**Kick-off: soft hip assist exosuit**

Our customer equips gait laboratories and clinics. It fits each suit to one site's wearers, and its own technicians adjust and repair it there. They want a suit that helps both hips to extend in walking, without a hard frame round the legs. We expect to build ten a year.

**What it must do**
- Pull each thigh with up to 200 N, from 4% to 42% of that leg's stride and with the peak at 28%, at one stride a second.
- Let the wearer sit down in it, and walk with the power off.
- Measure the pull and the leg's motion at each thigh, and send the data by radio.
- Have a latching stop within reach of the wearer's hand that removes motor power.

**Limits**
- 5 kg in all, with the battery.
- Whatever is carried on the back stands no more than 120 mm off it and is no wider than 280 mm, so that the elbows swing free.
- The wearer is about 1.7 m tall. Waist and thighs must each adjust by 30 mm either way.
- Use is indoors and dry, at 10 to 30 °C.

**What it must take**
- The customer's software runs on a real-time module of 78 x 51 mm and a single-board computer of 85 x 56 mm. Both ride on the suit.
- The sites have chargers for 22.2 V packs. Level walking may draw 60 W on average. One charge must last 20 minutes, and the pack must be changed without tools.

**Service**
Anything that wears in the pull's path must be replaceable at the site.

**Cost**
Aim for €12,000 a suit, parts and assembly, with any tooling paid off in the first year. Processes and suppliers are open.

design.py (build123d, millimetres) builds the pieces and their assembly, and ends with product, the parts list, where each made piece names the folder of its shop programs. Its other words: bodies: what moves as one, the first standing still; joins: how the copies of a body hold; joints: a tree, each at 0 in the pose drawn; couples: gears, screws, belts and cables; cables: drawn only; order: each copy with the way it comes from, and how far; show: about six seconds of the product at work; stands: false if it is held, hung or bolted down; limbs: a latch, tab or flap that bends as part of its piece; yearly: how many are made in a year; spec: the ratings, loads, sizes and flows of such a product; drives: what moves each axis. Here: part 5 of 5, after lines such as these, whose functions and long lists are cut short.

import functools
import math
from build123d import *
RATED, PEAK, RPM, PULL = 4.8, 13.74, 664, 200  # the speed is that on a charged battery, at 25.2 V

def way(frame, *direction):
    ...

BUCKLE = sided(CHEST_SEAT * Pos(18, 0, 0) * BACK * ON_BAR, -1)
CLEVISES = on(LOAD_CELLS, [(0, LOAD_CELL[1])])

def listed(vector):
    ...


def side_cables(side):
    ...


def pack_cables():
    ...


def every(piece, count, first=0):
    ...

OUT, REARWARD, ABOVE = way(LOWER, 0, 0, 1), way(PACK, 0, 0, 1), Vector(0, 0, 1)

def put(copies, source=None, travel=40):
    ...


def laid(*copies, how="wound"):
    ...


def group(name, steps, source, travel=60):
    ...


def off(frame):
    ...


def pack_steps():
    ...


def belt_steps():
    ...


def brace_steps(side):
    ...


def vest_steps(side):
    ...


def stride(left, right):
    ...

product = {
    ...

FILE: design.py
    # Rails: 22.2 V from the battery, by its XT30 and a 15 A fuse to the power board, whose three switches in parallel feed the drives; both motors at their
    # rating draw less than that at walking speed. 12 V 1 A (four fans, stop loops) from a converter on that board; 5 V 3 A (controller, computer, radio)
    # from one on the carrier board, fed by the link lead; each sensor lead has its 5 V through a resettable fuse of 0.2 A.
    # Each motor: its servo drive, an MR60 plug (30 A, 60 A in pulses) and three phase leads of 1.3 mm2; a stride draws 10.5 A rms, and 28 A at 200 N;
    # the motor's peak of 43 A lasts tenths of a second. Each encoder: the same drive, the black lead and its GX12 plug. There are no brakes.
    # Zero is found by winding in to a light pull with the wearer standing; the spare wrap takes up what his stance leaves uncertain.
    # Each load cell: a bridge amplifier on the carrier board, by the sensor lead of that side, its red branch and the in-line plug. No force reads 0.5 V and 445 N reads 3 V;
    # the bridge's middle is read too. A broken core or parted plug throws one of them out of its window, and the controller ends its heartbeat.
    # The drives' own current limit is set to a pull of 250 N, and to 40 N while zero is sought. Each IMU: a CAN bus apart from the drives', by the same lead's black branch.
    # Stop button: the four-core lead from the left hip. One contact drops the relay that holds the switches on, the other opens both drives' safe torque off.
    # The relay also drops when the controller's heartbeat ends, and picks up again only on a new start command. Fans: red and blue leads from the power board.
    "cables": side_cables(-1) + side_cables(1) + pack_cables(),
    "order": [put(["Dummy trunk-1", *every("Dummy leg", 2)]), *belt_steps(), *brace_steps(-1), *brace_steps(1), *group("back module", pack_steps(), REARWARD, 120),
              *vest_steps(-1), *vest_steps(1), put(["Buckle socket-1", "Buckle plug-1"], off(BUCKLE)), *laid("Narrow tab-7", "Chest strap-1", how="threaded")],
    "show": [*[stride(*pair) for _ in range(3) for pair in ((108, -63), (-63, 108))], stride(108, -63), stride(0, 0)],
    "stands": False,
    # The watts are an estimate for level walking: 43 for the motors, 6 for the fans, 11 for the electronics. A pack lasts 25 minutes, and is changed by hand.
    "spec": {"grams": 4275, "volts": 22.2, "watts": 60,
             "loads": [{"on": clevis, "newtons": PULL, "way": listed(way(frame, 0, 1, 0))} for clevis, frame in zip(every("Rope clevis", 2), CLEVISES)]},
}
